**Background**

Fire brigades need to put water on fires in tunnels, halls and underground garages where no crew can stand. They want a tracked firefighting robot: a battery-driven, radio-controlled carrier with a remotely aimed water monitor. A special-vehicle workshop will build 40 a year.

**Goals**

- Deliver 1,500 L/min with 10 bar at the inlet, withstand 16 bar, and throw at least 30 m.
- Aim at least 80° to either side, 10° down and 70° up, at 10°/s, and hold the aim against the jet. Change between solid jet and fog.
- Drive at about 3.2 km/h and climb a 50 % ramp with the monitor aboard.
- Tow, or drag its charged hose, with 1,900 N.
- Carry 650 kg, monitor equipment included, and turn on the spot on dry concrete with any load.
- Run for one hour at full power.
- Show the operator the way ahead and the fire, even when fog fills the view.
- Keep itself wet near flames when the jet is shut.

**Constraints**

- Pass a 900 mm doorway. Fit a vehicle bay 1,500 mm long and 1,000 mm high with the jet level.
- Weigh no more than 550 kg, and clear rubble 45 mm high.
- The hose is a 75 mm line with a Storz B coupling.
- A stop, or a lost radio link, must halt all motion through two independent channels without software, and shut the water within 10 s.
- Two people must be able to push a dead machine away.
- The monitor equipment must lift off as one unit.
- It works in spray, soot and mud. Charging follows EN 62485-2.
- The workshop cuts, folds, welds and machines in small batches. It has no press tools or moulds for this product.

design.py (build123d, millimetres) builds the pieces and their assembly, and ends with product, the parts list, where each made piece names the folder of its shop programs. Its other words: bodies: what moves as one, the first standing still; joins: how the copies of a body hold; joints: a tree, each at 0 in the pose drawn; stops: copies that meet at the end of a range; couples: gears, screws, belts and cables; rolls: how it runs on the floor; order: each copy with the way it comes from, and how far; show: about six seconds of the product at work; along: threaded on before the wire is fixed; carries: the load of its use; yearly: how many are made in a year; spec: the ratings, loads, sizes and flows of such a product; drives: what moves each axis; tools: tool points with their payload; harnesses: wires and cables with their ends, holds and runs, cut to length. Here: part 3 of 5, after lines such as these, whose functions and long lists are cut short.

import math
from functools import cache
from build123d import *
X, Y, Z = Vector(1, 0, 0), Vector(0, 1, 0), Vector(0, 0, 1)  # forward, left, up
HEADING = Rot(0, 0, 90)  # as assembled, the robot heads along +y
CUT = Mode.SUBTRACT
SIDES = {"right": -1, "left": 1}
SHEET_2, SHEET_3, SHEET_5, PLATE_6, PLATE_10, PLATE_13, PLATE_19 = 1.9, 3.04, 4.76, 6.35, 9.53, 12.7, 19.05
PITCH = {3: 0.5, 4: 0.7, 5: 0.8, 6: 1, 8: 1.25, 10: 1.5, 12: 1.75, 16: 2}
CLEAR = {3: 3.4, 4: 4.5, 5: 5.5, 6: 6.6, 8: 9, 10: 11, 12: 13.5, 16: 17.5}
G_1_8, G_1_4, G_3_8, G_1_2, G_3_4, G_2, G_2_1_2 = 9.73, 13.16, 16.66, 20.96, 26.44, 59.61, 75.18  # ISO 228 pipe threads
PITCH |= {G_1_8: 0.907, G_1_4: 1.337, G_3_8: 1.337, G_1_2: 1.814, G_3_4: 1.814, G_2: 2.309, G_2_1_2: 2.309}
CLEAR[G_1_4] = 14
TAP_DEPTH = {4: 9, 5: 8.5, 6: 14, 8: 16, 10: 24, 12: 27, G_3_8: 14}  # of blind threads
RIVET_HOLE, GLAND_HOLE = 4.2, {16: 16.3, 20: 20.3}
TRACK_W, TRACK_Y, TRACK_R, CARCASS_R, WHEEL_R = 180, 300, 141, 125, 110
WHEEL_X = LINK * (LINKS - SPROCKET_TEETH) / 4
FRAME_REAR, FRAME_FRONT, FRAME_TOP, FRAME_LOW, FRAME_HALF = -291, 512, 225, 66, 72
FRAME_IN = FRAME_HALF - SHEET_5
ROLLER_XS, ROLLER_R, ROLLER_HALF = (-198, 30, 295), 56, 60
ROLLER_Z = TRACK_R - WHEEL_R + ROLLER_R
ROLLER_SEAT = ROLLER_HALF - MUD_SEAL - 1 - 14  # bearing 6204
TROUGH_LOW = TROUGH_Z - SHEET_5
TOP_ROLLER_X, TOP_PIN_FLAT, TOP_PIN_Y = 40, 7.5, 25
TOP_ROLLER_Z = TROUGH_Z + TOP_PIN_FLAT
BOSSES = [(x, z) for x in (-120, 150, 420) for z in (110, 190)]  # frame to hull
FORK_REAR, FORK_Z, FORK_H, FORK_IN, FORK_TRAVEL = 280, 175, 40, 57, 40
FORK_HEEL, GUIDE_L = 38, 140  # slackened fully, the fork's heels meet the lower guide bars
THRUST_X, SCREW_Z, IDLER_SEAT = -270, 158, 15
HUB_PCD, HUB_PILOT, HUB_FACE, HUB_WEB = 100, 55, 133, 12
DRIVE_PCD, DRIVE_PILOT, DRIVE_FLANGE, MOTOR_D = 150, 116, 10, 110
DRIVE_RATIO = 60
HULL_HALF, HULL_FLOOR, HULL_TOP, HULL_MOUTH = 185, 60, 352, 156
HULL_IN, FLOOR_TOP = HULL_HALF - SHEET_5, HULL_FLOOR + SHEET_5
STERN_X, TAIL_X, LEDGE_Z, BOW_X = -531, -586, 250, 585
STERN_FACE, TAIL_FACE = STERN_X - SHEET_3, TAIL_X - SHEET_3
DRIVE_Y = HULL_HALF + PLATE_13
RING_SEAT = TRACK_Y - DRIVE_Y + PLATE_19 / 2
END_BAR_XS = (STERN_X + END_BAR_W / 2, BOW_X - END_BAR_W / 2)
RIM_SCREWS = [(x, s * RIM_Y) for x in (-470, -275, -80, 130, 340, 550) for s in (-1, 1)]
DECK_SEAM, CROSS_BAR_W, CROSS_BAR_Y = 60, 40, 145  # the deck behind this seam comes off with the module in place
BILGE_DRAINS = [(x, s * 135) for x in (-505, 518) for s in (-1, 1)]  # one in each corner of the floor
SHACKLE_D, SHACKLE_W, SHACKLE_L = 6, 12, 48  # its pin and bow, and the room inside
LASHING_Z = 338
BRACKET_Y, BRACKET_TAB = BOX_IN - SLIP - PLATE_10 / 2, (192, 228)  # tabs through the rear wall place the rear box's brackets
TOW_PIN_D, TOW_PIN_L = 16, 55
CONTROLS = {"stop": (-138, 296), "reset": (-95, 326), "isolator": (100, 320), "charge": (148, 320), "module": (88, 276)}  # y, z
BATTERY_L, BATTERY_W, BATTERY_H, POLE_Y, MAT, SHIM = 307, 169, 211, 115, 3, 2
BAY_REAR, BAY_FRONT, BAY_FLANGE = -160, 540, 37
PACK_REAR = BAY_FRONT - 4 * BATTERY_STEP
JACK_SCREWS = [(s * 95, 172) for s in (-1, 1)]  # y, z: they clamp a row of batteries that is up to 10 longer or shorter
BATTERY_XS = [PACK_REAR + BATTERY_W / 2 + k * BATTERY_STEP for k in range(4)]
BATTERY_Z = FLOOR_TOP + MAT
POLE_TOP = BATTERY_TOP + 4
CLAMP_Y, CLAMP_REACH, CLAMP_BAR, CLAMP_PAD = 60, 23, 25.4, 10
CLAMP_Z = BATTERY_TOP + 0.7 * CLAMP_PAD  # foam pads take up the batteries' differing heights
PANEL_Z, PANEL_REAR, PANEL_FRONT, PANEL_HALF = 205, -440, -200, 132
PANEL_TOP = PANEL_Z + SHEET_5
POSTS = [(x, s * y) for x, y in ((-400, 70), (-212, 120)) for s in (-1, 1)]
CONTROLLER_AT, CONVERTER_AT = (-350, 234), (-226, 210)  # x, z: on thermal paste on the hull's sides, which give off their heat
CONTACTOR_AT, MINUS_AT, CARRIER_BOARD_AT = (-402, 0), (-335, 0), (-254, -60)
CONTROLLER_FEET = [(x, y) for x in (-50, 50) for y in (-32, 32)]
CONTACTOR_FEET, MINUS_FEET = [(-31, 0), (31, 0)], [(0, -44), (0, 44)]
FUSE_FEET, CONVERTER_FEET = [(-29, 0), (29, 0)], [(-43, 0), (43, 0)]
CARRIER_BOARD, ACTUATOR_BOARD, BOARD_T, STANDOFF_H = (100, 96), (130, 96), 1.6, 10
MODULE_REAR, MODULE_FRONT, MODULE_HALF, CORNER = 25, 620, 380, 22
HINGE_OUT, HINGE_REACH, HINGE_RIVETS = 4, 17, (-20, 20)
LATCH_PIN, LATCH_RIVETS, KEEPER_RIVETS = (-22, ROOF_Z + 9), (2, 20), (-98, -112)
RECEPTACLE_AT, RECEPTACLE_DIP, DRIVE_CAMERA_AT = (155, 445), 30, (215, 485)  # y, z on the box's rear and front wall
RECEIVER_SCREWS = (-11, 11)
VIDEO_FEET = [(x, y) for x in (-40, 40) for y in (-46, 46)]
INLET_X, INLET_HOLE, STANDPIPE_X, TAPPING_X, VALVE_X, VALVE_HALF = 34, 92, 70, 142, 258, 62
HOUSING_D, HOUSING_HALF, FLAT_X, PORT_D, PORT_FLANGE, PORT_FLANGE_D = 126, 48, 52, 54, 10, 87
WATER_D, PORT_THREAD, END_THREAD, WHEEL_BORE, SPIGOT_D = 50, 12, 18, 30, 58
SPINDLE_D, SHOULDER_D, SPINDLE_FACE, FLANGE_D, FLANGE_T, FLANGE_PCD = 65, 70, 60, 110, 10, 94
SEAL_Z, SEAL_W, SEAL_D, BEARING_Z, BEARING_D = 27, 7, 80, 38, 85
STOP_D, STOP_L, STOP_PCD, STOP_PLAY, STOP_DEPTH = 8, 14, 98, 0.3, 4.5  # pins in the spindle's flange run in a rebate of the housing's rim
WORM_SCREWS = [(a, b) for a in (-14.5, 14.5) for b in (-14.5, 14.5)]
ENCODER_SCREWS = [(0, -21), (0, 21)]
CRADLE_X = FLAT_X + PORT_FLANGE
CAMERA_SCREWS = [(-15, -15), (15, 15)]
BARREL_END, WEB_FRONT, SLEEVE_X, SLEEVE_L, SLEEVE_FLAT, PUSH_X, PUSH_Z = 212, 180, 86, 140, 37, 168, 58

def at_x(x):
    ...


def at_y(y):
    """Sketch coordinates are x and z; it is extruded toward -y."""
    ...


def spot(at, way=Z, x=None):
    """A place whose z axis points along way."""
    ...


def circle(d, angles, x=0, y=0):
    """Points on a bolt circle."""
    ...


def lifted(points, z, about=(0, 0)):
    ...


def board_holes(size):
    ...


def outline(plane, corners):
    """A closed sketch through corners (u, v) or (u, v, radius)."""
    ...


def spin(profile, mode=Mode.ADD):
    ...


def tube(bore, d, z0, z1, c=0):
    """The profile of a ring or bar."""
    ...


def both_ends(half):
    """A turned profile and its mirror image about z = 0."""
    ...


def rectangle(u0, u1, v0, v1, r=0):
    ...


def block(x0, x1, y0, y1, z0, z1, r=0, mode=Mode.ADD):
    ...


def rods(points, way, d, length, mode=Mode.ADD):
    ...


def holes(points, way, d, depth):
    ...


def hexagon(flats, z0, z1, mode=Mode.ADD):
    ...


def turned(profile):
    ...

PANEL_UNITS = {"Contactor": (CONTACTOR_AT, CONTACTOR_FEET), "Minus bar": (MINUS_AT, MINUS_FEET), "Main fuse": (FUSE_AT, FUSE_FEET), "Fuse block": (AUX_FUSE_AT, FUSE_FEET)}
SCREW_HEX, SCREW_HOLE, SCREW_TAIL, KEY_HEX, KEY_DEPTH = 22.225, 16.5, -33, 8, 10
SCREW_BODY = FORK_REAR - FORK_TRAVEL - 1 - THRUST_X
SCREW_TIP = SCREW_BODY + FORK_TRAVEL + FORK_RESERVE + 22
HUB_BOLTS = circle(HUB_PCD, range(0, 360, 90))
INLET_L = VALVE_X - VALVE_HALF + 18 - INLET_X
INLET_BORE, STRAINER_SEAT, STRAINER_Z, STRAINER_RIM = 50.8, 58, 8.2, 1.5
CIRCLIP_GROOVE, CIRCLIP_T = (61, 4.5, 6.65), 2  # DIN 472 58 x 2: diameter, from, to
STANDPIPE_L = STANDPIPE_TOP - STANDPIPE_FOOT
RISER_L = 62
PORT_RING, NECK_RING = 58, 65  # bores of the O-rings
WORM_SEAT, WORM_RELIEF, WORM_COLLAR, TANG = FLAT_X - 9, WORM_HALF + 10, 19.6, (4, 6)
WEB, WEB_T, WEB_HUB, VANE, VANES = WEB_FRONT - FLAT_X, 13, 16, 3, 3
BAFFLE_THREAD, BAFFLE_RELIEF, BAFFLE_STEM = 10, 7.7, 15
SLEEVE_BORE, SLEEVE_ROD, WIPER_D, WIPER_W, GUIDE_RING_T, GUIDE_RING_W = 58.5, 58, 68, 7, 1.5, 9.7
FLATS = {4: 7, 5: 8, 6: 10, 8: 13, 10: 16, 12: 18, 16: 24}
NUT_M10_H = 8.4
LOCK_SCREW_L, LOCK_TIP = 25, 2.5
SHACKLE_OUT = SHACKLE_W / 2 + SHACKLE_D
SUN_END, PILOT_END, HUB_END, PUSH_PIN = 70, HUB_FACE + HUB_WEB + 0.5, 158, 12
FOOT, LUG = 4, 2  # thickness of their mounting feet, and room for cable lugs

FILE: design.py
def make_battery():
    with BuildPart() as battery:
        block(-BATTERY_W / 2, BATTERY_W / 2, -BATTERY_L / 2, BATTERY_L / 2, 0, BATTERY_H, 8)
        poles = [(0, s * POLE_Y) for s in (-1, 1)]
        rods(lifted(poles, BATTERY_H), Z, 20, 4)
        holes(lifted(poles, BATTERY_H + 4), -Z, 8, 18)
        for s in (-1, 1):
            handle = [(-60, 0), (-60, 38, 16), (60, 38, 16), (60, 0), (52, 0), (52, 28, 8), (-52, 28, 8), (-52, 0)]
            extrude(outline(at_y(s * (BATTERY_L / 2 - 12)), [(x, BATTERY_H + z, *r) for x, z, *r in handle]), 6, both=True)
    return battery.part


def footed(length, width, high, feet):
    """A case on a mounting flange."""
    x, y = max(max(p[0] for p in feet) + 5, length / 2), max(max(p[1] for p in feet) + 5, width / 2)
    block(-x, x, -y, y, 0, FOOT, 3)
    block(-length / 2, length / 2, -width / 2, width / 2, FOOT, high, 3)
    holes(lifted(feet, 0), Z, CLEAR[4], FOOT)


CONTROLLER_POLES = {"U": (-34, -26), "V": (-34, 0), "W": (-34, 26), "B+": (34, -16), "B-": (34, 16)}
CONTACTOR_POLES, MINUS_POLES = [(-14, 0), (14, 0)], [(0, y) for y in (-27, -9, 9, 27)]
# Either holder takes two bolt-in fuses, fed from one bar.
FUSE_POLES = {"in": (15, 10), "bar": (15, -10), "main": (-15, 10), "charge": (-15, -10)}
AUX_POLES = {"in": (-15, 10), "bar": (-15, -10), "converter": (15, 10), "key": (15, -10)}
CONTROLLER_H, CONTACTOR_H, FUSE_H, MINUS_H = 36, 56, 26, 20
CONTROLLER_SOCKETS = {"bus": ("Micro-Fit 2x3", 8, 0), "motor": ("Micro-Fit 2x5", -10, 0)}
RECEIVER_SOCKETS = {"bus": ("Micro-Fit 2x4", -20, -5), "antenna": ("SMA", 28, 0)}
VIDEO_SOCKETS = {"supply": ("Micro-Fit 2x1", -40, 0), "antenna": ("SMA", -40, 26), "day": ("SMA", -30, -26), "heat": ("SMA", -5, -26), "drive": ("SMA", -5, 26)}
SOCKET_H, RECEIVER_H, VIDEO_H = 7, 30, 34


def sockets(kinds, z):
    for kind, x, y in kinds.values():
        if kind == "SMA":
            rods([(x, y, z)], Z, 6.35, SOCKET_H)
        else:
            half = 1.5 * int(kind[-1]) + 0.6
            block(x - 5, x + 5, y - half - 1.4, y + half + 1.4, z, z + SOCKET_H)
            block(x - 3.6, x + 3.6, y - half, y + half, z, z + SOCKET_H, mode=CUT)


def terminal(d=6):
    """A raised pole with its bolt; the lugs lie on z = 0."""
    with BuildPart() as pole:
        spin([(0, -4), (13, -4), (13, 0), (d, 0), (d, LUG), (0, LUG)])
        hexagon(FLATS[d], LUG, LUG + 0.7 * d)
    return pole.part


def with_poles(length, width, high, feet, poles, plugs=None):
    """A unit whose cables are bolted on to raised poles."""
    with BuildPart() as unit:
        footed(length, width, high - 4, feet)
        with Locations(*lifted(poles, high)):
            add(terminal())
        sockets(plugs or {}, high - 4)
    return unit.part


def make_motor_controller():
    return with_poles(88, 78, CONTROLLER_H, CONTROLLER_FEET, CONTROLLER_POLES.values(), CONTROLLER_SOCKETS)


def make_contactor():
    return with_poles(48, 44, CONTACTOR_H, CONTACTOR_FEET, CONTACTOR_POLES)


def make_main_fuse():
    return with_poles(46, 38, FUSE_H, FUSE_FEET, FUSE_POLES.values())


def make_minus_bar():
    return with_poles(22, 76, MINUS_H, MINUS_FEET, MINUS_POLES)


def make_fuse_block():
    return with_poles(46, 38, FUSE_H, FUSE_FEET, AUX_POLES.values())


def make_converter():
    with BuildPart() as unit:
        footed(74, 74, 32, CONVERTER_FEET)
        with Locations((0, 0, 32)), GridLocations(8, 0, 8, 1):
            Box(4, 74, 12, mode=CUT)
    return unit.part


def make_video_link():
    with BuildPart() as unit:
        footed(110, 80, VIDEO_H, VIDEO_FEET)
        sockets(VIDEO_SOCKETS, VIDEO_H)
    return unit.part


def make_receiver():
    with BuildPart() as unit:
        block(-45, 45, -30, 30, 0, RECEIVER_H, 5)
        sockets(RECEIVER_SOCKETS, RECEIVER_H)
        holes([(0, y, 0) for y in RECEIVER_SCREWS], Z, 5, 10)
    return unit.part


# ---------------------------------------------------------------- Panel parts: z outward from the panel's face
PANEL_STEM = [(0, -34), (20, -34), (20, -20), (22, -20), (22, 0)]
ISOLATOR_POLE, ISOLATOR_H = 14, 38
SOCKET_MOUTH, SOCKET_RISE, PLUG_L = 24, 16, 52


def make_stop_button():
    return turned(PANEL_STEM + [(30, 0), (30, 10), (20, 10), (20, 20), (40, 20), (40, 33, 5), (0, 33)])


def make_reset_button():
    return turned(PANEL_STEM + [(29, 0), (29, 12, 2), (21, 12), (21, 10), (0, 10)])


def make_charge_socket():
    return turned(PANEL_STEM + [(32, 0), (32, 4), (28, 4), (28, 22, 2), (0, 22)])


def make_drive_camera():
    return turned([(0, -34 - SOCKET_H), (6.35, -34 - SOCKET_H), (6.35, -34), *PANEL_STEM[1:], (32, 0), (32, 9, 3), (18, 9), (18, 7), (0, 7)])


def make_isolator():
    """Fitted from behind; z = 0 is the panel's inner face."""
    with BuildPart() as switch:
        block(-26, 26, -20, 20, -34, 0, 8)
        rods([(0, 0, 0)], Z, 22, 18)
        block(-3, 3, -10, 10, 18, 42, 2)
        with Locations(*[spot((s * ISOLATOR_POLE, 0, -ISOLATOR_H), -Z) for s in (-1, 1)]):
            add(terminal())
    return switch.part


def make_receptacle():
    """An angled M23 panel socket whose mouth looks along x."""
    with BuildPart() as socket:
        rods([(0, 0, 0)], -Z, 22, 20)
        block(-14, 14, -14, 14, 0, 29, 4)
        rods([(0, 0, SOCKET_RISE)], X, 23, SOCKET_MOUTH)
    return socket.part


def make_plug():
    return turned([(23, -9), (27, -9, 1), (27, 12, 1), (24, 12), (24, 38), (18, 42), (16, PLUG_L), (0, PLUG_L), (0, 0), (23, 0)])


def make_reflector():
    with BuildPart() as reflector:
        block(-50, 50, -8, 8, 0, 4, 3)
    return reflector.part


def make_antenna():
    return turned([(0, -12), (10, -12), (10, 0), (30, 0), (30, 3), (10, 8), (9, 45), (6, 52), (5, 102, 1), (0, 102)])


# ---------------------------------------------------------------- Door fittings
def hinge_leaf(up):
    """One leaf of a 60 x 56 butt hinge whose pin lies along x; the upper one has the middle knuckle."""
    with BuildPart() as leaf:
        extrude(outline(at_y(4), rectangle(-30, 30, up * 4.5, up * 28, 2)), 2)
        for x0, x1 in [(-10, 10)] if up > 0 else [(-30, -10.2), (10.2, 30)]:
            rods([(x0, 0, 0)], X, 7.8, x1 - x0)
            extrude(outline(at_y(3.8), rectangle(x0, x1, 0, up * 7)), 1.8)
        if up > 0:
            holes([(-10, 0, 0)], X, 4.1, 20)
        else:
            rods([(-30, 0, 0)], X, 4, 60)
        holes([(x, 2, up * HINGE_REACH) for x in HINGE_RIVETS], Y, RIVET_HOLE, 2)
    return leaf.part


def make_hinge_foot():
    return hinge_leaf(-1)


def make_hinge_leaf():
    return hinge_leaf(1)


def make_latch_base():
    """Origin on the roof, under the lever's pin."""
    with BuildPart() as base:
        block(-15, 15, -8, 50, 0, 2, 3)
        for s in (-1, 1):
            extrude(outline(at_x(s * 11.2), [(-6, 1), (14, 1), (6, 14, 4), (-6, 14, 4)]), s * 2)
        rods([(-12, 0, 9)], X, 4, 24)
        holes([(0, y - LATCH_PIN[0], 0) for y in LATCH_RIVETS], Z, RIVET_HOLE, 2)
    return base.part


def make_latch_lever():
    """Origin on its pin; the hook drops behind the keeper."""
    with BuildPart() as lever:
        extrude(outline(at_x(0), [(5, -5, 4), (5, 6, 4), (-30, 9, 20), (-64, 5, 3), (-64, -6), (-60.2, -6), (-60.2, 1), (-12, 1), (-6, -5, 2)]), 11, both=True)
        holes([(-11, 0, 0)], X, 4.1, 22)
    return lever.part


def make_latch_keeper():
    with BuildPart() as keeper:
        block(-12, 12, -119, -76, 0, 2, 2)
        block(-10, 10, -82, -78, 2, 10)
        holes([(0, y, 0) for y in KEEPER_RIVETS], Z, RIVET_HOLE, 2)
    return keeper.part


# ---------------------------------------------------------------- Water fittings
GEARMOTOR_L, DAY_CAMERA_L, THERMAL_CAMERA_L = 108, 48, 54
# The sealed socket of each drive and sensor that gets wet: kind, thread, place and direction.
WET_SOCKETS = {"Valve actuator": ("M8 3", 8, (-100, -34, -45), -Y), "Pressure transmitter": ("M8 4", 8, (0, 0, 48), Z),
               "Gearmotor": ("M8 3", 8, (0, 0, GEARMOTOR_L), Z), "Joint encoder": ("M8 4", 8, (15, 0, 6.5), X), "Sleeve actuator": ("M8 3", 8, (-13, 0, 86), -X),
               "Day camera": ("SMA", 6.35, (0, 0, -DAY_CAMERA_L), -Z), "Thermal camera": ("SMA", 6.35, (0, 0, -THERMAL_CAMERA_L), -Z)}


def wet_socket(piece):
    _, d, at, way = WET_SOCKETS[piece]
    rods([at], way, d, SOCKET_H)


def make_fixed_coupling():
    """Storz B with a G2 1/2 socket; z = 0 is the sealing face."""
    return turned([(65, 0), (126, 0, 2), (126, 14, 3), (112, 14), (108, 21), (88, 21), (88, 52, 1), (G_2_1_2, 52), (G_2_1_2, 31), (62, 31)])


def make_hose_coupling():
    with BuildPart() as coupling:
        spin([(65, 0), (126, 0, 2), (126, -16, 3), (112, -16), (106, -26), (96, -26), (96, -50, 3), (75, -50), (75, -100, 2), (65, -100)])
        with Locations((0, 0, -30)), PolarLocations(52, 4, 20):
            Box(14, 7, 30)  # ribs for the coupling spanner
    return coupling.part


def make_hose():
    """The first metre of the line"""
    sag, bend = math.radians(8), 400
    with BuildPart() as hose:
        with BuildLine(Plane.XZ):
            Line((0, 0), (-60, 0))
            JernArc((-60, 0), (-1, 0), bend, math.degrees(sag))
            PolarLine((-60 - bend * math.sin(sag), bend * (math.cos(sag) - 1)), 1040, direction=(-math.cos(sag), -math.sin(sag)))
        with BuildSketch(Plane.YZ):
            Circle(39.5)
            Circle(37.5, mode=CUT)
        sweep()
    return hose.part


STRAINER_L, STRAINER_MOUTH, STRAINER_TIP, STRAINER_WALL = 152, 50, 18, 0.8
STRAINER_SLOT, STRAINER_ROWS = (32, 3.5), (24, 20, 16, 12)  # 81 cm2, 4 times the pipe's bore


def make_strainer():
    """Its slots are narrower than the nozzle's ring of 5. With the hose off, it comes out through the coupling. z = 0 on its seat"""
    mouth, tip, (length, width) = STRAINER_MOUTH - 2 * STRAINER_WALL, STRAINER_TIP - 2 * STRAINER_WALL, STRAINER_SLOT
    with BuildPart() as basket:
        spin([(mouth, -STRAINER_RIM), (STRAINER_SEAT - 0.3, -STRAINER_RIM), (STRAINER_SEAT - 0.3, 0), (STRAINER_MOUTH, 0), (STRAINER_TIP, STRAINER_L), (0, STRAINER_L),
              (0, STRAINER_L - STRAINER_WALL), (tip, STRAINER_L - STRAINER_WALL), (mouth, 0)])
        for k, count in enumerate(STRAINER_ROWS):
            with Locations((0, 0, (k + 0.5) * STRAINER_L / len(STRAINER_ROWS))), PolarLocations(STRAINER_MOUTH / 2, count):
                Box(STRAINER_MOUTH - tip, width, length, mode=CUT)
    return basket.part


def make_strainer_clip():
    """DIN 472"""
    bore = CIRCLIP_GROOVE[0] - 8
    eyes = lifted(circle(bore, (-22, 22)), 0)
    with BuildPart() as clip:
        spin(tube(bore, CIRCLIP_GROOVE[0], 0, CIRCLIP_T))
        block(0, CIRCLIP_GROOVE[0], -9, 9, 0, CIRCLIP_T, mode=CUT)
        rods(eyes, Z, 5.5, CIRCLIP_T)
        holes(eyes, Z, 2.5, CIRCLIP_T)
    return clip.part


BALL_D = 80


def make_valve_body():
    """Along z; its stem points along -x."""
    with BuildPart() as body:
        spin(both_ends([(92, 36, 6), (72, 36), (72, VALVE_HALF, 1), (G_2, VALVE_HALF), (G_2, VALVE_HALF - 22), (WATER_D, VALVE_HALF - 22)]))
        rods([(-38, 0, 0)], -X, 44, 20)
        Sphere(BALL_D / 2 + 0.05, mode=CUT)
        holes([(0, 0, 0)], -X, 14.1, 58)
    return body.part


def make_valve_ball():
    with BuildPart() as ball:
        Sphere(BALL_D / 2)
        rods([(0, 0, 0)], -X, 14, 137)
        extrude(outline(at_x(-137), circle(19.6, range(0, 360, 60))), -12)  # for a spanner, behind the door
        holes([(0, 0, -BALL_D / 2)], Z, WATER_D, BALL_D)
    return ball.part


def make_valve_actuator():
    with BuildPart() as case:
        extrude(outline(at_x(-58), rectangle(-34, 34, -72, 45, 10)), -78)
        holes([(-58, 0, 0)], -X, 14.1, 78)
        wet_socket("Valve actuator")
    return case.part


def stem_fitting(thread, flats, profile):
    """A screwed-in fitting: thread below z = 0, a hexagon, and its body."""
    with BuildPart() as fitting:
        rods([(0, 0, 0)], -Z, thread, 0.75 * thread)
        hexagon(flats, 0, 7)
        spin([(0, 7)] + profile)
    return fitting.part


def make_pressure_transmitter():
    return stem_fitting(G_1_4, 22, [(21, 7), (21, 48, 2), (8, 48), (8, 48 + SOCKET_H), (0, 48 + SOCKET_H)])


def make_drain_valve():
    return stem_fitting(G_1_4, 19, [(16, 7), (16, 24, 2), (0, 24)])


def make_breather():
    return stem_fitting(G_1_4, 19, [(17, 7), (17, 12, 1), (0, 12)])


def make_bilge_valve():
    """Screwed in from below, flush with the floor's top; its head is bevelled to ride over stones. The disc inside isn't drawn"""
    with BuildPart() as valve:
        spin([(9, -SHEET_5), (G_3_8, -SHEET_5, 0.5), (G_3_8, 0), (30, 0), (30, 7, 5), (9, 7)])
        hexagon(10, 3, 7, CUT)
    return valve.part


def make_bleed_cock():
    return stem_fitting(G_1_8, 14, [(27, 7, 2), (27, 19, 4), (0, 19)])


def make_sprinkler_cock():
    """G3/8 below, G1/2 above; the stem points along -y."""
    with BuildPart() as body:
        hexagon(22, 0, 16)
        spin([(0, 16), (20, 16), (20, 24), (30, 28), (30, 56), (0, 56)])
        hexagon(27, 56, 72)
        rods([(0, 0, 42)], -Y, 14, 19)
        holes([(0, 0, 0)], Z, G_3_8, 13)
        holes([(0, 0, 72)], -Z, G_1_2, 15)
        holes([(0, 0, 0)], Z, 8, 72)
        with Locations((0, 0, 42)):
            Sphere(9.05, mode=CUT)
        holes([(0, 0, 42)], -Y, 6.1, 19)
    return body.part


def make_sprinkler_lever():
    """Lever and ball, shut."""
    with BuildPart() as lever:
        Sphere(9)
        rods([(0, 0, 0)], -Y, 6, 22)
        holes([(-10, 0, 0)], X, 8, 20)
        with BuildSketch(at_y(-19.5)):
            with Locations(Rot(0, 0, 30) * Pos(-14, 0)):
                SlotOverall(66, 14)
        extrude(amount=6)
        extrude(outline(at_y(-25.5), circle(11.5, range(0, 360, 60))), 5)  # the nut on its stem
    return lever.part


def make_sprinkler():
    with BuildPart() as head:
        rods([(0, 0, 0)], -Z, G_1_2, 12)
        spin([(0, 0), (32, 0, 2), (32, 10), (29, 12), (29, 32, 3), (0, 32)])
        extrude(outline(at_y(0), [(-11, 30), (11, 30), (11, 68, 8), (-11, 68, 8)]), 2, both=True)
        extrude(outline(at_y(0), [(-7.5, 32), (7.5, 32), (7.5, 64, 5), (-7.5, 64, 5)]), 2, both=True, mode=CUT)
        rods([(0, 0, 67.5)], Z, 20, 1.5)
        holes([(0, 0, -12)], Z, 6, 45)
    return head.part


# ---------------------------------------------------------------- Drives and sensors of the monitor
def make_gearmotor():
    with BuildPart() as motor:
        block(-20, 20, -20, 20, 0, 5, 4)
        spin([(26, -2), (29.9, -2), (29.9, 0), (32, 0), (32, 44), (30, 44), (30, GEARMOTOR_L, 1), (0, GEARMOTOR_L), (0, 0), (26, 0)])
        holes([(0, 0, 0)], Z, 10.05, 12)
        holes(lifted(WORM_SCREWS, 0), Z, CLEAR[4], 5)
        wet_socket("Gearmotor")
    return motor.part


def make_gearmotor_shaft():
    with BuildPart() as shaft:
        rods([(0, 0, -7.5)], Z, 10, 19.4)
        for s in (-1, 1):
            block(-6, 6, s * (TANG[0] / 2 - 0.02), s * 6, -7.5, -1.5, mode=CUT)
    return shaft.part


def make_joint_encoder():
    with BuildPart() as encoder:
        block(-8, 8, -26, 26, 0, FOOT, 5)
        rods([(0, 0, 0)], Z, 32, 11)
        holes(lifted(ENCODER_SCREWS, 0), Z, CLEAR[4], FOOT)
        wet_socket("Joint encoder")
    return encoder.part


def make_magnet_screw():
    with BuildPart() as screw:
        rods([(0, 0, 0)], -Z, 10, 19)
        hexagon(16, 0, 13)
    return screw.part


def make_sleeve_actuator():
    with BuildPart() as case:
        spin([(6, 0), (28, 0, 1), (28, 96, 2), (10.1, 96), (10.1, 45.9), (0, 45.9), (0, 12), (6, 12)])
        wet_socket("Sleeve actuator")
    return case.part


def make_actuator_rod():
    reach = PUSH_X - CRADLE_X - SHEET_2
    with BuildPart() as rod:
        rods([(0, 0, 46)], Z, 10, reach - 46)
        block(-6, 6, SLEEVE_FLAT - PUSH_Z, 7, reach - 7, reach + 7)
        holes([(0, 7, reach)], -Y, CLEAR[5], 30)
    return rod.part


def camera(piece, length):
    with BuildPart() as case:
        block(-21, 21, -21, 21, -length, 0, 5)
        spin([(0, 0), (26, 0), (26, 7, 1), (20, 7), (20, 5), (0, 5)])
        holes(lifted(CAMERA_SCREWS, 0), -Z, 4, 10)
        wet_socket(piece)
    return case.part


def make_day_camera():
    return camera("Day camera", DAY_CAMERA_L)


def make_thermal_camera():
    return camera("Thermal camera", THERMAL_CAMERA_L)


# ---------------------------------------------------------------- Pieces
STEEL, STAINLESS, SHEET_AL, BAR_AL = "mild steel S235", "stainless steel 304", "aluminium 5052-H32", "aluminium 6061-T6"
RED, GREY, BLACK, ZINC, BRIGHT, DARK = "#a8141e paint", "#39434c paint", "#15171b paint", "zinc steel", "aluminium", "black plastic"
BLACK_ZINC = "#26282b zinc steel"
MADE = {
    (STEEL, RED): ["Hull tub", "Rear wall", "Splash wall", "Front wall", "End bar", "Battery bulkhead", "Battery stop", "Drive plate", "Lashing rail", "Panel post", "Rear box bracket", "Rear box shell", "Rear box side",
                   "Vent shield", "Cross bar", "Cross bar seat", "Battery plate", "Nut block", "Cheek doubler", "Hitch doubler"],
    (STEEL, GREY): ["Deck", "Front deck", "Module post"],
    (STEEL, BLACK): ["Deck cheek", "Hitch plate", "Hitch lug", "Left frame half", "Right frame half", "Frame trough", "Frame boss", "Thrust plate", "Guide bar"],
    (STEEL, ZINC): ["Left fork arm", "Right fork arm", "Fork yoke", "Wheel washer"],
    ("structural steel S355", BLACK): ["Sprocket drum"],
    ("wear steel 450 HB", BLACK): ["Sprocket ring"],
    ("steel C45", BLACK): ["Road roller", "Idler"],
    ("steel C45", BLACK_ZINC): ["Tension screw"],
    ("steel C45", ZINC): ["Roller axle", "Idler axle"],
    ("alloy steel 42CrMo4", "steel"): ["Worm"],
    ("steel DC01", BLACK): ["Cradle", "Cradle rib", "Hood brace"],
    (STAINLESS, "stainless steel"): ["Guide roller", "Top roller pin", "Inlet pipe", "Pipe saddle", "Outlet pipe", "Standpipe", "Riser tube",
                                     "Pedestal post", "Pedestal plate", "Spindle", "Seal support", "Baffle", "Door knob", "Module stud", "Roller spacer", "Idler spacer"],
    (SHEET_AL, GREY): ["Module floor", "Tray wall", "Left tray wall", "Sill", "Box wall", "Box bulkhead", "Box rim", "Lid", "Lid rib", "Roof", "Roof cheek", "Door ledge", "Door panel", "Door cap"],
    (SHEET_AL, BRIGHT): ["Hood"],
    (BAR_AL, BRIGHT): ["Equipment panel", "Clamp bar", "Base plate", "Side rail", "Sight"],
    (BAR_AL, GREY): ["Collar"],
    (BAR_AL, "#1c1e20 anodised aluminium"): ["Swivel housing", "Gear case", "Gear cover", "Worm cap", "Port cap", "Nozzle barrel", "Nozzle sleeve"],
    ("aluminium A356", BLACK): ["Neck"],
    ("phosphor bronze", "bronze"): ["Guide pin"],
    ("ABS", DARK): ["Battery shim"],
    ("acetal (POM)", DARK): ["Top roller"],
    ("rubber EPDM", "black rubber"): ["Battery mat"],
    ("foam", "black rubber"): ["Deck gasket"],  # closed-cell EPDM
    ("ASA", "#39434c plastic"): ["Lid pad"],
    ("FR4", "green"): ["Carrier board", "Actuator board"],
}
PIECES = {name: {"folder": name.lower().replace(" ", "_"), "material": material, "finish": finish} for (material, finish), names in MADE.items() for name in names}


def thread(d, start, end, male=False, pitch=None):
    return {"male": male, "d": d, "pitch": pitch or PITCH[d], "from": list(start), "to": list(end)}


def axial(d, z0, z1, male=False, pitch=None):
    return thread(d, (0, 0, z0), (0, 0, z1), male, pitch)


def buy(name, what, finish, material, grams, *threads, **more):
    PIECES[name] = {"bought": what, "finish": finish, "material": material, "grams": grams, **({"threads": list(threads)} if threads else {}), **more}


PIECES["Hood"]["inside"] = BLACK
PIECES["Tension screw"]["threads"] = [axial(16, SCREW_TAIL, -8, True), axial(16, SCREW_BODY + 5, SCREW_TIP, True)]
PIECES["Fork yoke"]["threads"] = [thread(16, (0, 0, 0), (PLATE_19, 0, 0))]
PIECES["Inlet pipe"]["threads"] = [axial(G_2_1_2, 0, 22, True), axial(G_2, INLET_L - 20, INLET_L, True), thread(G_3_4, (0, 35, STANDPIPE_X - INLET_X), (0, 24, STANDPIPE_X - INLET_X))]
PIECES["Standpipe"]["threads"] = [axial(G_3_4, 0, 13, True), axial(G_3_8, STANDPIPE_L, STANDPIPE_L - TAP_DEPTH[G_3_8])]
PIECES["Riser tube"]["threads"] = [axial(G_3_8, 0, 14, True), axial(G_3_8, RISER_L - 14, RISER_L, True)]
PIECES["Nozzle barrel"]["threads"] = [axial(BAFFLE_THREAD, WEB, WEB - WEB_T)]
PIECES["Baffle"]["threads"] = [axial(BAFFLE_THREAD, -2.5, -13, True)]

WHEEL_DRIVE = f"planetary reducer {DRIVE_RATIO}:1, 500 Nm at peak, with hand disconnect for towing, and brushless motor 48 V 1500 W, 9 Nm at peak, 3100 to 4500 rpm, spring brake 8 Nm, encoder with Hall tracks U V W, IP65"
GEARMOTOR = "DC motor 24 V 40 W 5300 rpm with planetary gearhead 66:1, 32 mm, IP67"
MAIN_VALVE = "motor ball valve DN50 G2 PN16, full bore, stainless, fail-shut actuator 24 V 30 W 40 Nm with 400 J capacitor return and hand override, IP67"
ACTUATOR = "linear actuator 24 V 10 W 300 N, stroke 20, self-locking, IP67"
SPRINKLER_COCK, COUPLING = "ball valve G3/8 x G1/2 PN16 with lever", "Storz B claw coupling, G2 1/2 half and 75 mm hose half, PN16"
HINGE, LATCH = "stainless butt hinge 60 x 56", "stainless sprung hook latch, reach adjustable by 5 mm"
buy("Track", "rubber track belt 180 x 72 x 36 with steel links and cords", "black rubber", "rubber NR", 24000)
buy("Reducer case", WHEEL_DRIVE, BLACK, "cast iron", 9000)
buy("Reducer flange", WHEEL_DRIVE, ZINC, "steel", 3700, *[thread(12, (x, y, HUB_FACE), (x, y, 113)) for x, y in HUB_BOLTS])
buy("Reducer disconnect", WHEEL_DRIVE, ZINC, "steel", 300)
buy("Reducer sun", WHEEL_DRIVE, "steel", "steel", 380)
buy("Motor stator", WHEEL_DRIVE, BLACK, "aluminium", 4600)
buy("Motor rotor", WHEEL_DRIVE, "steel", "steel", 2000)
buy("Motor brake", WHEEL_DRIVE, ZINC, "steel", 1500)
buy("Motor encoder", WHEEL_DRIVE, DARK, "PA6", 90)
buy("Battery", f"AGM battery 12 V 105 Ah, case {BATTERY_L} x {BATTERY_W} x {BATTERY_H} with two handles", "dark grey plastic", "ABS", 30000, *[thread(8, (0, s * POLE_Y, BATTERY_H + 4), (0, s * POLE_Y, BATTERY_H - 14)) for s in (-1, 1)])
buy("Motor controller", "brushless motor controller 48 V 40 A, 80 A peak, field weakening, Hall and encoder inputs, CAN, key input with precharge, brake output", BRIGHT, "aluminium", 450)
buy("Contactor", "sealed DC contactor 150 A with auxiliary contact, coil 24 V 6 W", DARK, "PA6", 350)
buy("Main fuse", "two-way bolt-in fuse holder 58 V: 100 A main, 20 A charge", DARK, "PA6", 90)
buy("Minus bar", "four-pole bus bar 150 A", DARK, "PA6", 110)
buy("Fuse block", "two-way bolt-in fuse holder 58 V: 10 A converter, 3 A key", DARK, "PA6", 90)
buy("Converter", "DC-DC converter 48 V to 24 V 240 W, IP67", BRIGHT, "aluminium", 320)
buy("Video link", "video encoder and transmitter 24 V 12 W, three inputs", BRIGHT, "aluminium", 380)
buy("Receiver", "radio control receiver 24 V 2 W, CAN, two safety stop relays", DARK, "PA6", 220, *[thread(5, (0, y, 0), (0, y, 10)) for y in RECEIVER_SCREWS])
buy("Stop button", "emergency stop button 22 mm, two NC contacts, IP67", "#7a1018 plastic", "PA6", 60, axial(22, 0, -20, True, 1.5))
buy("Reset button", "push button 22 mm, one NO contact, IP67", "stainless steel", STAINLESS, 45, axial(22, 0, -20, True, 1.5))
buy("Charge socket", "charging socket 58 V 20 A with a 3 A break contact that the plug opens, and cap, IP67", DARK, "PA6", 50, axial(22, 0, -20, True, 1.5))
buy("Isolator", "battery isolator switch 48 V 150 A, IP66", DARK, "PA6", 180, axial(22, 0, 18, True, 1.5))
buy("Receptacle", "angled panel socket M23, 8 poles, IP67", "nickel", "zinc", 110, axial(22, 0, -20, True, 1.5), thread(23, (15, 0, SOCKET_RISE), (SOCKET_MOUTH, 0, SOCKET_RISE), True, 1))
buy("Plug", "cable plug M23, 8 poles, IP67", "nickel", "zinc", 100, axial(23, -9, 0, False, 1))
buy("Panel nut", "lock nut M22x1.5", "nickel", "brass", 9, axial(22, 0, 5, False, 1.5))
buy("Two-hole gland", "cable gland M16x1.5, IP68, seal with two holes of 4.1", DARK, "PA6", 8, axial(16, 0, -8, True, 1.5))
buy("Five-hole gland", "cable gland M20x1.5, IP68, seal with three holes of 4.1 and two of 1.8", DARK, "PA6", 13, axial(20, 0, -8, True, 1.5))
buy("Gland nut M20", "lock nut M20x1.5 for glands", DARK, "PA6", 3, axial(20, 0, 4, False, 1.5))
buy("Gland nut M16", "lock nut M16x1.5 for glands", DARK, "PA6", 2, axial(16, 0, 4, False, 1.5))
buy("Antenna", "two-band stud antenna with two leads", DARK, "TPU", 40, axial(10, 0, -12, True, 0.75))
buy("Board spacer", "hexagon spacer M3 x 10, male and female", "brass", "brass", 2, axial(3, 0, -8, True), axial(3, STANDOFF_H, 3))
buy("Tie mount", "self-adhesive cable tie mount 19 x 19", DARK, "PA6", 1)
buy("Gasket spacer", "stainless spacer washer 6.4 x 12 x 2", "stainless steel", STAINLESS, 1.3)
buy("Lid seal", "self-adhesive closed-cell EPDM foam tape 10 x 6", "black rubber", "foam", 14)
buy("Clamp pad", "self-adhesive closed-cell EPDM foam tape 20 x 10", "black rubber", "foam", 19)
buy("Blind clinch nut", "closed-end self-clinching nut M5, stainless", "stainless steel", STAINLESS, 1.6, axial(5, -0.9, 7.1))
buy("Tow pin", f"clevis pin ISO 2341 B {TOW_PIN_D} x {TOW_PIN_L}", ZINC, "steel C45", 102)
buy("Spring clip", "spring cotter clip DIN 11024, wire 4", ZINC, "spring steel", 14, flexible=True)
buy("Cable clip", "rubber-lined P-clip 10", "stainless steel", STAINLESS, 6)
buy("Deck clip", "rubber-lined P-clip 12", "stainless steel", STAINLESS, 7)
buy("Locking screw", "hexagon set screw with cone point DIN 564 M10x25, stainless", "stainless steel", STAINLESS, 23, axial(10, 0, 4 - LOCK_SCREW_L, True))
buy("Pole bolt", "battery pole bolt M8x16 with captive conical spring washer", "stainless steel", STAINLESS, 14, axial(8, 0, -14, True))
buy("Grease nipple", "grease nipple DIN 71412 A M6, stainless", "stainless steel", STAINLESS, 3, axial(6, 0, -4.8, True))
buy("Breather", "breather drain plug G1/4, IP66", "nickel", "brass", 25, axial(G_1_4, 0, -9.8, True))
buy("Bilge valve", "non-return drain plug G3/8, stainless, open until water outside lifts its floating disc", "stainless steel", STAINLESS, 30, axial(G_3_8, 0, -SHEET_5, True))
buy("Worm wheel", "throated worm wheel DIN 3975, module 2, 40 teeth, right hand, CuSn12, bore 30 H7 with keyway", "bronze", "phosphor bronze", 950)
buy("Reflector", "self-adhesive red reflector 100 x 16", "#e8203c plastic", "acrylic", 8)
buy("Ring nut", "ring nut DIN 582 M10, stainless", "stainless steel", STAINLESS, 90, axial(10, 0, 11))
buy("Eye bolt", "eye bolt DIN 580 M8, stainless", "stainless steel", STAINLESS, 50, axial(8, 0, -13, True))
buy("Shackle bow", "long D-shackle 6 x 12 x 48, stainless", "stainless steel", STAINLESS, 30, thread(SHACKLE_D, (-SHACKLE_W / 2, 0, 0), (-SHACKLE_OUT, 0, 0)))
buy("Shackle pin", "screw pin M6 of the shackle, stainless", "stainless steel", STAINLESS, 8, thread(SHACKLE_D, (-3, 0, 0), (-SHACKLE_OUT, 0, 0), True))
buy("Hinge foot", HINGE, "stainless steel", STAINLESS, 40)
buy("Hinge leaf", HINGE, "stainless steel", STAINLESS, 28)
buy("Latch base", LATCH, "stainless steel", STAINLESS, 35)
buy("Latch lever", LATCH, "stainless steel", STAINLESS, 50)
buy("Latch keeper", "keeper for the hook latch", "stainless steel", STAINLESS, 20)
buy("Fixed coupling", COUPLING, "grey aluminium", "aluminium", 600, axial(G_2_1_2, 52, 31))
buy("Hose coupling", COUPLING, BRIGHT, "aluminium", 800)
buy("Hose", "fire hose B 75, DIN 14811, charged", "#a9a79f fabric", "fabric", 750)
buy("Valve body", MAIN_VALVE, "stainless steel", "stainless steel 316", 2200, axial(G_2, VALVE_HALF, VALVE_HALF - 22), axial(G_2, -VALVE_HALF, 22 - VALVE_HALF))
buy("Valve ball", MAIN_VALVE, "stainless steel", "stainless steel 316", 1100)
buy("Valve actuator", MAIN_VALVE, "blue plastic", "PA6", 1150)
buy("Pressure transmitter", "pressure sensor 16 bar G1/4, 24 V, output 0.5 to 4.5 V, IP67", "stainless steel", "stainless steel 316", 80, axial(G_1_4, 0, -9.8, True))
buy("Drain valve", "automatic drain plug G1/4, shuts at 0.5 bar", "brass", "brass", 45, axial(G_1_4, 0, -9.8, True))
buy("Strainer", "conical basket strainer DN50, rim 58, slots 3.5, stainless", "stainless steel", STAINLESS, 62)
buy("Strainer clip", "internal circlip DIN 472 58 x 2, stainless", "stainless steel", "stainless spring steel 301", 11, flexible=True)
buy("Bleed cock", "air bleed plug G1/8 with knob", "#0f7a66 plastic", "brass", 35, axial(G_1_8, 0, -7.2, True))
buy("Sprinkler cock", SPRINKLER_COCK, "#a39a7c metal", "brass", 190, axial(G_3_8, 0, 13), axial(G_1_2, 72, 57))
buy("Sprinkler lever", SPRINKLER_COCK, "#d9a520 plastic", "brass", 35)
buy("Sprinkler", "open upright sprinkler G1/2", "#a39a7c metal", "brass", 150, axial(G_1_2, 0, -12, True))
buy("Gearmotor", GEARMOTOR, BLACK, "steel", 470)
buy("Gearmotor shaft", GEARMOTOR, "steel", "steel", 10)
buy("Joint encoder", "absolute magnetic angle sensor 24 V, output 0.5 to 4.5 V, IP67", DARK, "PA6", 20)
buy("Magnet screw", "magnet screw M10 for the angle sensor", "stainless steel", STAINLESS, 32, axial(10, 0, -19, True))
buy("Sleeve actuator", ACTUATOR, BLACK, "aluminium", 160, axial(6, 0, 12))
buy("Actuator rod", ACTUATOR, "stainless steel", STAINLESS, 45)
buy("Day camera", "colour camera 24 V 2 W, fed over its coax, IP68", BLACK, "aluminium", 130, *[thread(4, (x, y, 0), (x, y, -10)) for x, y in CAMERA_SCREWS])
buy("Thermal camera", "thermal camera 24 V 3 W, fed over its coax, IP67", BLACK, "aluminium", 160, *[thread(4, (x, y, 0), (x, y, -10)) for x, y in CAMERA_SCREWS])
buy("Drive camera", "wide-angle panel camera 24 V 2 W, fed over its coax, IP68", BLACK, "aluminium", 50, axial(22, 0, -20, True, 1.5))
buy("Rotary seal", "rotary shaft seal 65 x 80 x 7 for 16 bar, NBR", "black rubber", "rubber NBR", 24)
buy("Roller seal", "twin-lip shaft seal DIN 3760 AS 28 x 47 x 7, NBR", "black rubber", "rubber NBR", 14)
buy("Idler seal", "twin-lip shaft seal DIN 3760 AS 38 x 62 x 7, NBR", "black rubber", "rubber NBR", 22)
buy("Guide ring", "split guide ring 58 x 61 x 9.7, carbon-filled PTFE", "dark grey plastic", "PTFE", 6, flexible=True)
buy("Sleeve wiper", "press-in rod wiper 58 x 68 x 7, NBR", "black rubber", "rubber NBR", 16)
buy("Key", "parallel key DIN 6885 A 8 x 7 x 20", "steel", "steel C45", 8)
BEARINGS = {"Roller": (6204, 20, 28.6, 47, 14), "Idler": (6206, 30, 40, 62, 16), "Swivel": (61813, SPINDLE_D, 71.6, BEARING_D, HOUSING_HALF - BEARING_Z), "Worm": (7903, 17, 21.2, 30, 7)}  # bore, race, outside, width
for use, kind, steel, grams in (("Idler", "sealed ball bearing {0}-2RS", "bearing steel 100Cr6", (65, 135)), ("Swivel", "sealed stainless ball bearing {0}-2RS", "stainless steel 420", (55, 75)),
                                ("Worm", "angular contact ball bearing {0} AC", "bearing steel 100Cr6", (6, 12))):  # face to face; each bears 7 kN of thrust, the worm gives 1.5
    for ring, share in zip(("inner", "outer"), grams):
        buy(f"{use} bearing {ring}", (kind + " {1} x {3} x {4}").format(*BEARINGS[use]), "steel", steel, share)
PIECES |= {f"Roller bearing {ring}": {"bought": f"BEARING {BEARINGS['Roller'][0]}"} for ring in ("inner", "outer")}
PIECES |= {name: {"bought": what} for name, what in {
    "Washer M12": "ISO7089 M12", "Washer M8": "ISO7089 M8", "Sealing washer": "NYLON M5", "Nut M8": "ISO4032 M8", "Nut M10": "ISO4032 M10",
    "Antenna nut": "ISO4035 M10x0.75", "Rivet": "RIVET 4x5", "Gland M16": "GLAND M16", "Thin nut M10": "ISO4035 M10",
    "Clinch nut M4": "CLINCH M4", "Clinch nut M5": "CLINCH M5", "Port O-ring": f"ORING {PORT_RING}x2.5", "Neck O-ring": f"ORING {NECK_RING}x2.5", "Sleeve O-ring": f"ORING {SLEEVE_ROD}x2.5"}.items()}
PIECES["Lock nut"] = {"bought": "ISO4032 M16", "finish": BLACK_ZINC}
PIECES["Stop pin"] = {"bought": f"ISO2338 {STOP_D}x{STOP_L}", "finish": "stainless steel"}
SCREW_KINDS = {"Hex bolt": "ISO4017", "Cap screw": "ISO4762", "Button screw": "ISO7380", "Sunk screw": "ISO10642"}
WASHERS = {"M5": ("Sealing washer", 1), "M8": ("Washer M8", 1.6), "M12": ("Washer M12", 2.5)}

# ---------------------------------------------------------------- Places, joins and order of assembly
# Screws, the magnet screws and the baffle go in with medium-strength threadlocker, which also seals them; pole bolts and locking screws
# go in dry. Pipe threads are clocked and sealed with anaerobic sealant. Reducer flanges, frame bosses, gear cases and the module's floor
# are bedded in liquid gasket. The gear cases are packed with water-resistant worm gear grease, the wet seals with silicone grease.
PLACES, BODIES, JOINS, ORDER, JOINTS, COUPLES, STOPS, DRIVES = {}, {"chassis": []}, [], [], [], [], [], []

class Bench:
    """Steps of assembly, with places given in the frame of what is being built."""

    def __init__(self, frame=Location(), body="chassis", steps=None):
        self.frame, self.body, self.steps = frame, body, [] if steps is None else steps

    def at(self, *point):
        return [round(v, 3) for v in (HEADING * self.frame * Pos(*point)).position]

    def way(self, way):
        return [round(v, 6) + 0 for v in (HEADING * self.frame * Pos(way)).position - (HEADING * self.frame).position]

    def copy(self, piece, place=Location(), body=None):
        PLACES.setdefault(piece, []).append(HEADING * self.frame * place)
        BODIES.setdefault(body or self.body, []).append(name := f"{piece}-{len(PLACES[piece])}")
        return name

    def step(self, names, way=Z, travel=60, **more):
        """way: where they come from, or a list of moves from their place outward."""
        route = {"path": [self.way(move) for move in way]} if isinstance(way, list) else {"from": self.way(way), "travel": travel}
        self.steps.append({"put": names, **({} if "in_place" in more else route), **more})

    def put(self, piece, place=Location(), way=Z, travel=60, body=None, **joins):
        """One copy; weld=, press= or glue= names what it is joined to."""
        self.step([name := self.copy(piece, place, body)], way, travel)
        JOINS.extend([name, other, kind] for kind, others in joins.items() for other in ([others] if isinstance(others, str) else others))
        return name

    def several(self, piece, places, way=Z, travel=60, body=None, **joins):
        self.step(names := [self.copy(piece, place, body) for place in places], way, travel)
        JOINS.extend([name, other, kind] for kind, other in joins.items() for name in names)
        return names

    def unit(self, parts, place, way, travel):
        """The parts of a bought unit, each on its body."""
        self.step(names := [self.copy(piece, place, body) for piece, body in parts.items()], way, travel)
        return names

    def screws(self, piece, points, way, body=None, washers=False, travel=0):
        kind, size = piece.rsplit(" ", 1)
        PIECES[piece] = {"bought": f"{SCREW_KINDS[kind]} {size}", "finish": ZINC if kind == "Hex bolt" else "stainless steel"}
        washer, t = WASHERS[size.split("x")[0]] if washers else (None, 0)
        if washer:
            self.several(washer, [spot(p, way) for p in points], way, travel or 15, body)
        return self.several(piece, [spot(Vector(p) + way * t, way) for p in points], way, travel or int(size.split("x")[1]) + 3, body)

    def bearing(self, use, at, way, shaft, housing, bodies, travel=60):
        inner, outer = self.unit({f"{use} bearing inner": bodies[0], f"{use} bearing outer": bodies[1]}, spot(at, way), way, travel)
        JOINS.extend([[inner, shaft, "press"], [outer, housing, "press"]])

    def take(self, bench, name, way=Z, travel=60, **more):
        ORDER.append({"group": name, "steps": bench.steps})
        self.step(["@" + name], way, travel, **more)

    def joint(self, name, on, moves, at, axis, kind="hinge", **more):
        JOINTS.append({"name": name, "type": kind, "on": on, "moves": moves, "at": self.at(*at), "axis": self.way(axis), **more})


LINE = Bench(steps=ORDER)
TIES = {}
SOCKETS = [spot((STERN_FACE, *CONTROLS["module"]), -X), spot((MODULE_REAR, *RECEPTACLE_AT), -X, -Y.rotate(Axis.X, RECEPTACLE_DIP))]
CONTROLLERS = {side: spot((CONTROLLER_AT[0], s * HULL_IN, CONTROLLER_AT[1]), Y * -s) for side, s in SIDES.items()}
CONVERTER = spot((CONVERTER_AT[0], -HULL_IN, CONVERTER_AT[1]), Y)


def tie_mount(name, host, at, along, way=Z):
    place = spot(at, way, along)
    TIES[name] = LINE.put("Tie mount", place, way, 100, glue=host), Bench(place)


def weld_hull():
    b = Bench()
    tub = b.put("Hull tub")
    b.several("Battery stop", [Pos(0, s * (BATTERY_L / 2 + 1.5 + SHEET_5 / 2), FLOOR_TOP) for s in (-1, 1)], X, 760, weld=tub)
    for x, s, travel in ((BAY_FRONT, 1, 80), (BAY_REAR, -1, 460)):
        bulkhead = b.put("Battery bulkhead", Pos(x, 0, 0) * Rot(0, 0, 90 + 90 * s), X * s, travel, weld=tub)
        b.several("Nut M8", [spot((x + s * CLAMP_REACH, k * CLAMP_Y, CLAMP_Z - SHEET_5), -Z) for k in (-1, 1)], -Z, 20, weld=bulkhead)
    b.several("Nut M10", [spot((BAY_REAR - SHEET_5, y, z), -X) for y, z in JACK_SCREWS], -X, 20, weld=bulkhead)
    b.several("Panel post", [Pos(x, y, FLOOR_TOP) for x, y in POSTS], Z, 300, weld=tub)
    b.several("Nut block", [Pos(p) for p in lifted(RIM_SCREWS, HULL_TOP - SHEET_5)], -Z, 20, weld=tub)
    for x in END_BAR_XS:
        bar = b.put("End bar", Pos(x, 0, HULL_TOP) * Rot(0, 0, 180 * (x > 0)), weld=tub)
        b.put("Nut block", Pos(x, 0, HULL_TOP - SHEET_5) * Rot(0, 0, 90), -Z, 20, weld=bar)
    b.several("Cheek doubler", [Pos(0, s * (HULL_IN - PLATE_10 / 2), 0) for s in (-1, 1)], -X, 120, weld=tub)
    splash = b.put("Splash wall", way=-X, weld=tub)
    tail = Bench()
    wall = tail.put("Rear wall")
    tail.several("Rear box bracket", [Pos(0, s * BRACKET_Y, 0) for s in (-1, 1)], -X, weld=wall)
    tail.put("Hitch doubler", Pos(TAIL_X, 0, 0), X, weld=wall)
    b.take(tail, "tail", -X, 100)
    JOINS.extend([wall, other, "weld"] for other in (tub, splash, "End bar-1"))
    b.put("Vent shield", way=X, weld=b.put("Front wall", way=X, weld=[tub, "End bar-2"]))
    for s in (-1, 1):
        b.put("Cross bar seat", Pos(DECK_SEAM, s * CROSS_BAR_Y, HULL_TOP - SHEET_5) * Rot(0, 0, 90 - 90 * s), [Y * -40 * s, Z * 40], weld=tub)
        b.put("Drive plate", Pos(0, s * (HULL_HALF + PLATE_13 / 2), 0), Y * s, weld=tub)
        b.put("Lashing rail", Pos(0, s * HULL_HALF, LASHING_Z) * Rot(90 - 90 * s, 0, 0), Y * s, weld=tub)
    LINE.take(b, "hull")
    LINE.several("Bilge valve", [spot(p, -Z) for p in lifted(BILGE_DRAINS, HULL_FLOOR)], -Z, 15)


def fit_running_gear(side, s):
    place = Pos(0, s * TRACK_Y, 0)
    fork, idler, screw, lock = f"{side} fork", f"{side} idler", f"{side} tension screw", f"{side} lock nut"
    w = Bench(place)
    halves = {1: w.put("Left frame half")}
    trough = w.put("Frame trough", way=-Y, weld=halves[1])
    halves[-1] = w.put("Right frame half", way=-Y, weld=trough)
    w.several("Frame boss", [spot((x, s * (HULL_HALF - TRACK_Y), z), Y * s) for x, z in BOSSES], Y * -s, weld=halves[-s])
    thrust = w.put("Thrust plate", Pos(THRUST_X, 0, SCREW_Z), -X, weld=[*halves.values(), trough])
    for x, up in ((FORK_REAR + GUIDE_L / 2, 1), (WHEEL_X - FORK_HEEL - FORK_TRAVEL - GUIDE_L / 2, -1)):
        for k, half in sorted(halves.items()):
            guide = w.put("Guide bar", Pos(x, k * (FRAME_IN - 6), FORK_Z + up * (FORK_H + PLATE_10 + 1) / 2), X, 300, weld=half)
    b = Bench(place)
    b.take(w, f"{side} frame weldment")

    top = Bench(place * Pos(TOP_ROLLER_X, 0, TOP_ROLLER_Z))
    top.put("Top roller pin", spot((0, 0, 0), -Z, Y))
    top.put("Top roller", spot((0, 0, 0), Y), Y, 70, f"{side} top roller")
    top.joint(f"{side} top roller", "chassis", f"{side} top roller", (0, 0, 0), Y)
    b.take(top, f"{side} top roller")
    b.screws("Button screw M6x16", [(TOP_ROLLER_X, k * TOP_PIN_Y, TROUGH_LOW) for k in (-1, 1)], -Z)
    runners = {f"{side} top roller": BODIES[f"{side} top roller"][0]}

    def wheel(use, piece, at, name, carrier, seat):
        r = Bench(place * Pos(*at), carrier)
        runners[name] = r.put(piece, spot((0, 0, 0), Y), body=name)
        shaft = r.put(f"{use} axle", spot((0, 0, 0), Y), Y, 140)
        for k in (-1, 1):
            r.bearing(use, (0, k * seat, 0), Y * k, shaft, runners[name], (carrier, name))
            r.put(f"{use} spacer", spot((0, k * (seat + BEARINGS[use][4]), 0), Y * k), Y * k)
            r.put(f"{use} seal", spot((0, k * (seat + BEARINGS[use][4] + 1), 0), Y * k), Y * k, body=name, press=runners[name])
        r.joint(name, carrier, name, (0, 0, 0), Y)
        return r

    turns = 360 * FORK_TRAVEL / PITCH[16]
    b.joint(screw, "chassis", screw, (THRUST_X, 0, SCREW_Z), X, range=[0, turns], after={lock: 90})
    b.joint(f"{side} tensioner", "chassis", fork, (FORK_REAR, 0, SCREW_Z), X, "slide", range=[-FORK_TRAVEL, 0])  # forward, the taut track stops it
    y = Bench(place, fork)
    yoke = y.put("Fork yoke", Pos(FORK_REAR, 0, SCREW_Z))
    for arm, k in (("Right fork arm", -1), ("Left fork arm", 1)):
        heel = y.put(arm, Pos(WHEEL_X, k * (FORK_IN + PLATE_10 / 2), TRACK_R), Y * k, weld=yoke)
    f = Bench(place, fork)
    f.take(y, f"{side} fork weldment")
    f.take(wheel("Idler", "Idler", (WHEEL_X, 0, TRACK_R), idler, fork, IDLER_SEAT), idler, X, 160)
    for k in (-1, 1):
        f.screws("Sunk screw M10x30", [(WHEEL_X, k * (FORK_IN + PLATE_10), TRACK_R)], Y * k)
    spindle = f.put("Tension screw", spot((THRUST_X, 0, SCREW_Z), X), -X, 60, screw)
    b.take(f, fork, X, 840)
    nut = b.put("Lock nut", spot((THRUST_X - PLATE_13, 0, SCREW_Z), -X), -X, body=lock)
    b.joint(lock, screw, lock, (THRUST_X, 0, SCREW_Z), -X, "screw", pitch=PITCH[16], range=[0, 11 * 360], comes_out=True, holds_by=[nut, thrust])
    COUPLES.append({"follows": f"{side} tensioner", "drive": screw, "ratio": -PITCH[16] / 360, "between": [yoke, spindle]})
    STOPS.append({"joint": screw, "at": turns, "between": [heel, guide]})

    for n, x in enumerate(ROLLER_XS, 1):
        b.take(wheel("Roller", "Road roller", (x, 0, ROLLER_Z), f"{side} roller {n}", "chassis", ROLLER_SEAT), f"{side} roller {n}", -Z, 120)
    for k in (-1, 1):
        b.screws("Hex bolt M12x30", [(x, k * FRAME_HALF, ROLLER_Z) for x in ROLLER_XS], Y * k, washers=True)
    LINE.take(b, f"{side} track frame", Y * s, 100)
    LINE.screws("Hex bolt M12x30", [(x, s * HULL_IN, z) for x, z in BOSSES], Y * -s, washers=True, travel=80)

    drive, sprocket, rotor, disconnect = f"{side} drive", f"{side} sprocket", f"{side} rotor", f"{side} disconnect"
    d = Bench(spot((-WHEEL_X, s * DRIVE_Y, TRACK_R), Y * s, X * -s), steps=ORDER)
    _, flange, cap, sun, stator, armature, _, _ = d.unit({"Reducer case": None, "Reducer flange": sprocket, "Reducer disconnect": disconnect, "Reducer sun": rotor,
                                                          "Motor stator": None, "Motor rotor": rotor, "Motor brake": None, "Motor encoder": None}, Location(), Z, 200)
    d.screws("Cap screw M8x20", lifted(circle(DRIVE_PCD, range(0, 360, 60)), DRIVE_FLANGE), Z)
    k = Bench(d.frame, sprocket)
    drum = k.put("Sprocket drum")
    ring = k.put("Sprocket ring", Pos(0, 0, RING_SEAT), -Z, weld=drum)
    d.take(k, sprocket, Z, 100)
    d.screws("Hex bolt M12x30", lifted(HUB_BOLTS, HUB_FACE + HUB_WEB), Z, sprocket, washers=True)
    LINE.step([track := LINE.copy("Track", place * Pos(0, 0, TRACK_R))], in_place="wound")  # an endless track, levered on over the slackened idler
    for name, body in ((drive, sprocket), (rotor, rotor)):
        b.joint(name, "chassis", body, (-WHEEL_X, 0, TRACK_R), Y)
    d.joint(disconnect, sprocket, disconnect, (0, 0, PILOT_END), Z, range=[0, 90], holds_by=[cap, flange])
    COUPLES.append({"follows": rotor, "drive": drive, "ratio": DRIVE_RATIO, "between": [sun, flange], "unit": True})
    COUPLES.extend({"follows": name, "drive": drive, "between": [runner, ring], "belt": track} for name, runner in runners.items())
    DRIVES.append({"joint": drive, "by": [stator, armature], "rated": 240, "peak": 475, "speed": 443, "brake": True})


def fit_electrics():
    b = LINE
    for piece, key in (("Stop button", "stop"), ("Reset button", "reset"), ("Charge socket", "charge"), ("Receptacle", "module")):
        b.put(piece, spot((STERN_FACE, *CONTROLS[key]), -X), -X)
        b.put("Panel nut", spot((STERN_X, *CONTROLS[key]), X), [X * 60, Y * -CONTROLS[key][0], Z * 110])
    b.put("Isolator", spot((STERN_X, *CONTROLS["isolator"]), -X), [X * 80, Z * 80])
    b.put("Panel nut", spot((STERN_FACE, *CONTROLS["isolator"]), -X), -X)
    for piece, place, feet in (*[("Motor controller", place, CONTROLLER_FEET) for place in CONTROLLERS.values()], ("Converter", CONVERTER, CONVERTER_FEET)):
        wall, inward = Bench(place, steps=ORDER), place.z_axis.direction
        b.put(piece, place, [inward * 10, Z * 45, inward * 30, Z * 150])
        wall.screws("Cap screw M4x8", lifted(feet, FOOT), Z, travel=45)
    for k, (y, z) in enumerate(JACK_SCREWS, 1):  # once the batteries are in, tightened from above to 2 Nm and locked
        jack = Bench()
        jack.screws("Hex bolt M10x40", [(PACK_REAR - SHEET_5 - 40, y, z)], -X)
        jack.put("Thin nut M10", spot((BAY_REAR - SHEET_5 - NUT_M10_H, y, z), -X), X, 30)
        b.take(jack, f"battery jack {k}", -X, 30)
    p = Bench()
    p.put("Equipment panel", Pos(0, 0, PANEL_Z))
    for piece, (at, feet) in PANEL_UNITS.items():
        p.put(piece, Pos(*at, PANEL_TOP))
        p.screws("Cap screw M4x10", lifted(feet, PANEL_TOP + FOOT, at), Z)
    fit_board(p, "Carrier board", CARRIER_BOARD, CARRIER_BOARD_AT, PANEL_TOP)
    b.take(p, "equipment panel", Z, 200)
    b.screws("Button screw M6x16", lifted(POSTS, PANEL_TOP), Z)
    b.put("Battery mat", Pos(0, 0, FLOOR_TOP), Z, 320, glue="Hull tub-1")
    *shims, front = [spot((x + BATTERY_W / 2, 0, BATTERY_Z), X, Z) for x in BATTERY_XS]
    b.put("Battery shim", front, Z, 320, glue="Battery bulkhead-1")
    batteries = [b.copy("Battery", Pos(x, 0, BATTERY_Z) * Rot(0, 0, 180 * k)) for k, x in enumerate(BATTERY_XS)]
    b.step([batteries.pop(1)], [X * 70, Z * 320])  # slid under the cross bar's seats
    b.step(batteries, Z, 320)
    b.several("Battery shim", shims, Z, 320)
    b.put("Battery plate", Pos(PACK_REAR, 0, BATTERY_Z), Z, 320)
    for side, s in SIDES.items():
        c = Bench(Pos(0, s * CLAMP_Y, CLAMP_Z))
        c.put("Clamp pad", way=-Z, glue=c.put("Clamp bar"))
        b.take(c, f"{side} clamp bar", [Z * 15, X * -40, Z * 80])
    b.screws("Cap screw M8x40", [(x, s * CLAMP_Y, CLAMP_Z + CLAMP_BAR) for x in (BAY_REAR - CLAMP_REACH, BAY_FRONT + CLAMP_REACH) for s in (-1, 1)], Z, washers=True, travel=100)
    for k in range(4):
        tie_mount(f"bar {k}", "Clamp bar-2", (315 - 145 * k, CLAMP_Y, CLAMP_Z + CLAMP_BAR), -X)
    tie_mount("main tie", "Equipment panel-1", (-365, 88, PANEL_TOP), -X)
    b.several("Pole bolt", [Pos(x, s * POLE_Y, POLE_TOP + LUG) for x in BATTERY_XS for s in (-1, 1)], Z, 20)


def fit_board(b, piece, size, at, z):
    b.several("Board spacer", [Pos(p) for p in lifted(board_holes(size), z, at)])
    b.put(piece, Pos(*at, z + STANDOFF_H))
    b.screws("Cap screw M3x6", lifted(board_holes(size), z + STANDOFF_H + BOARD_T, at), Z)
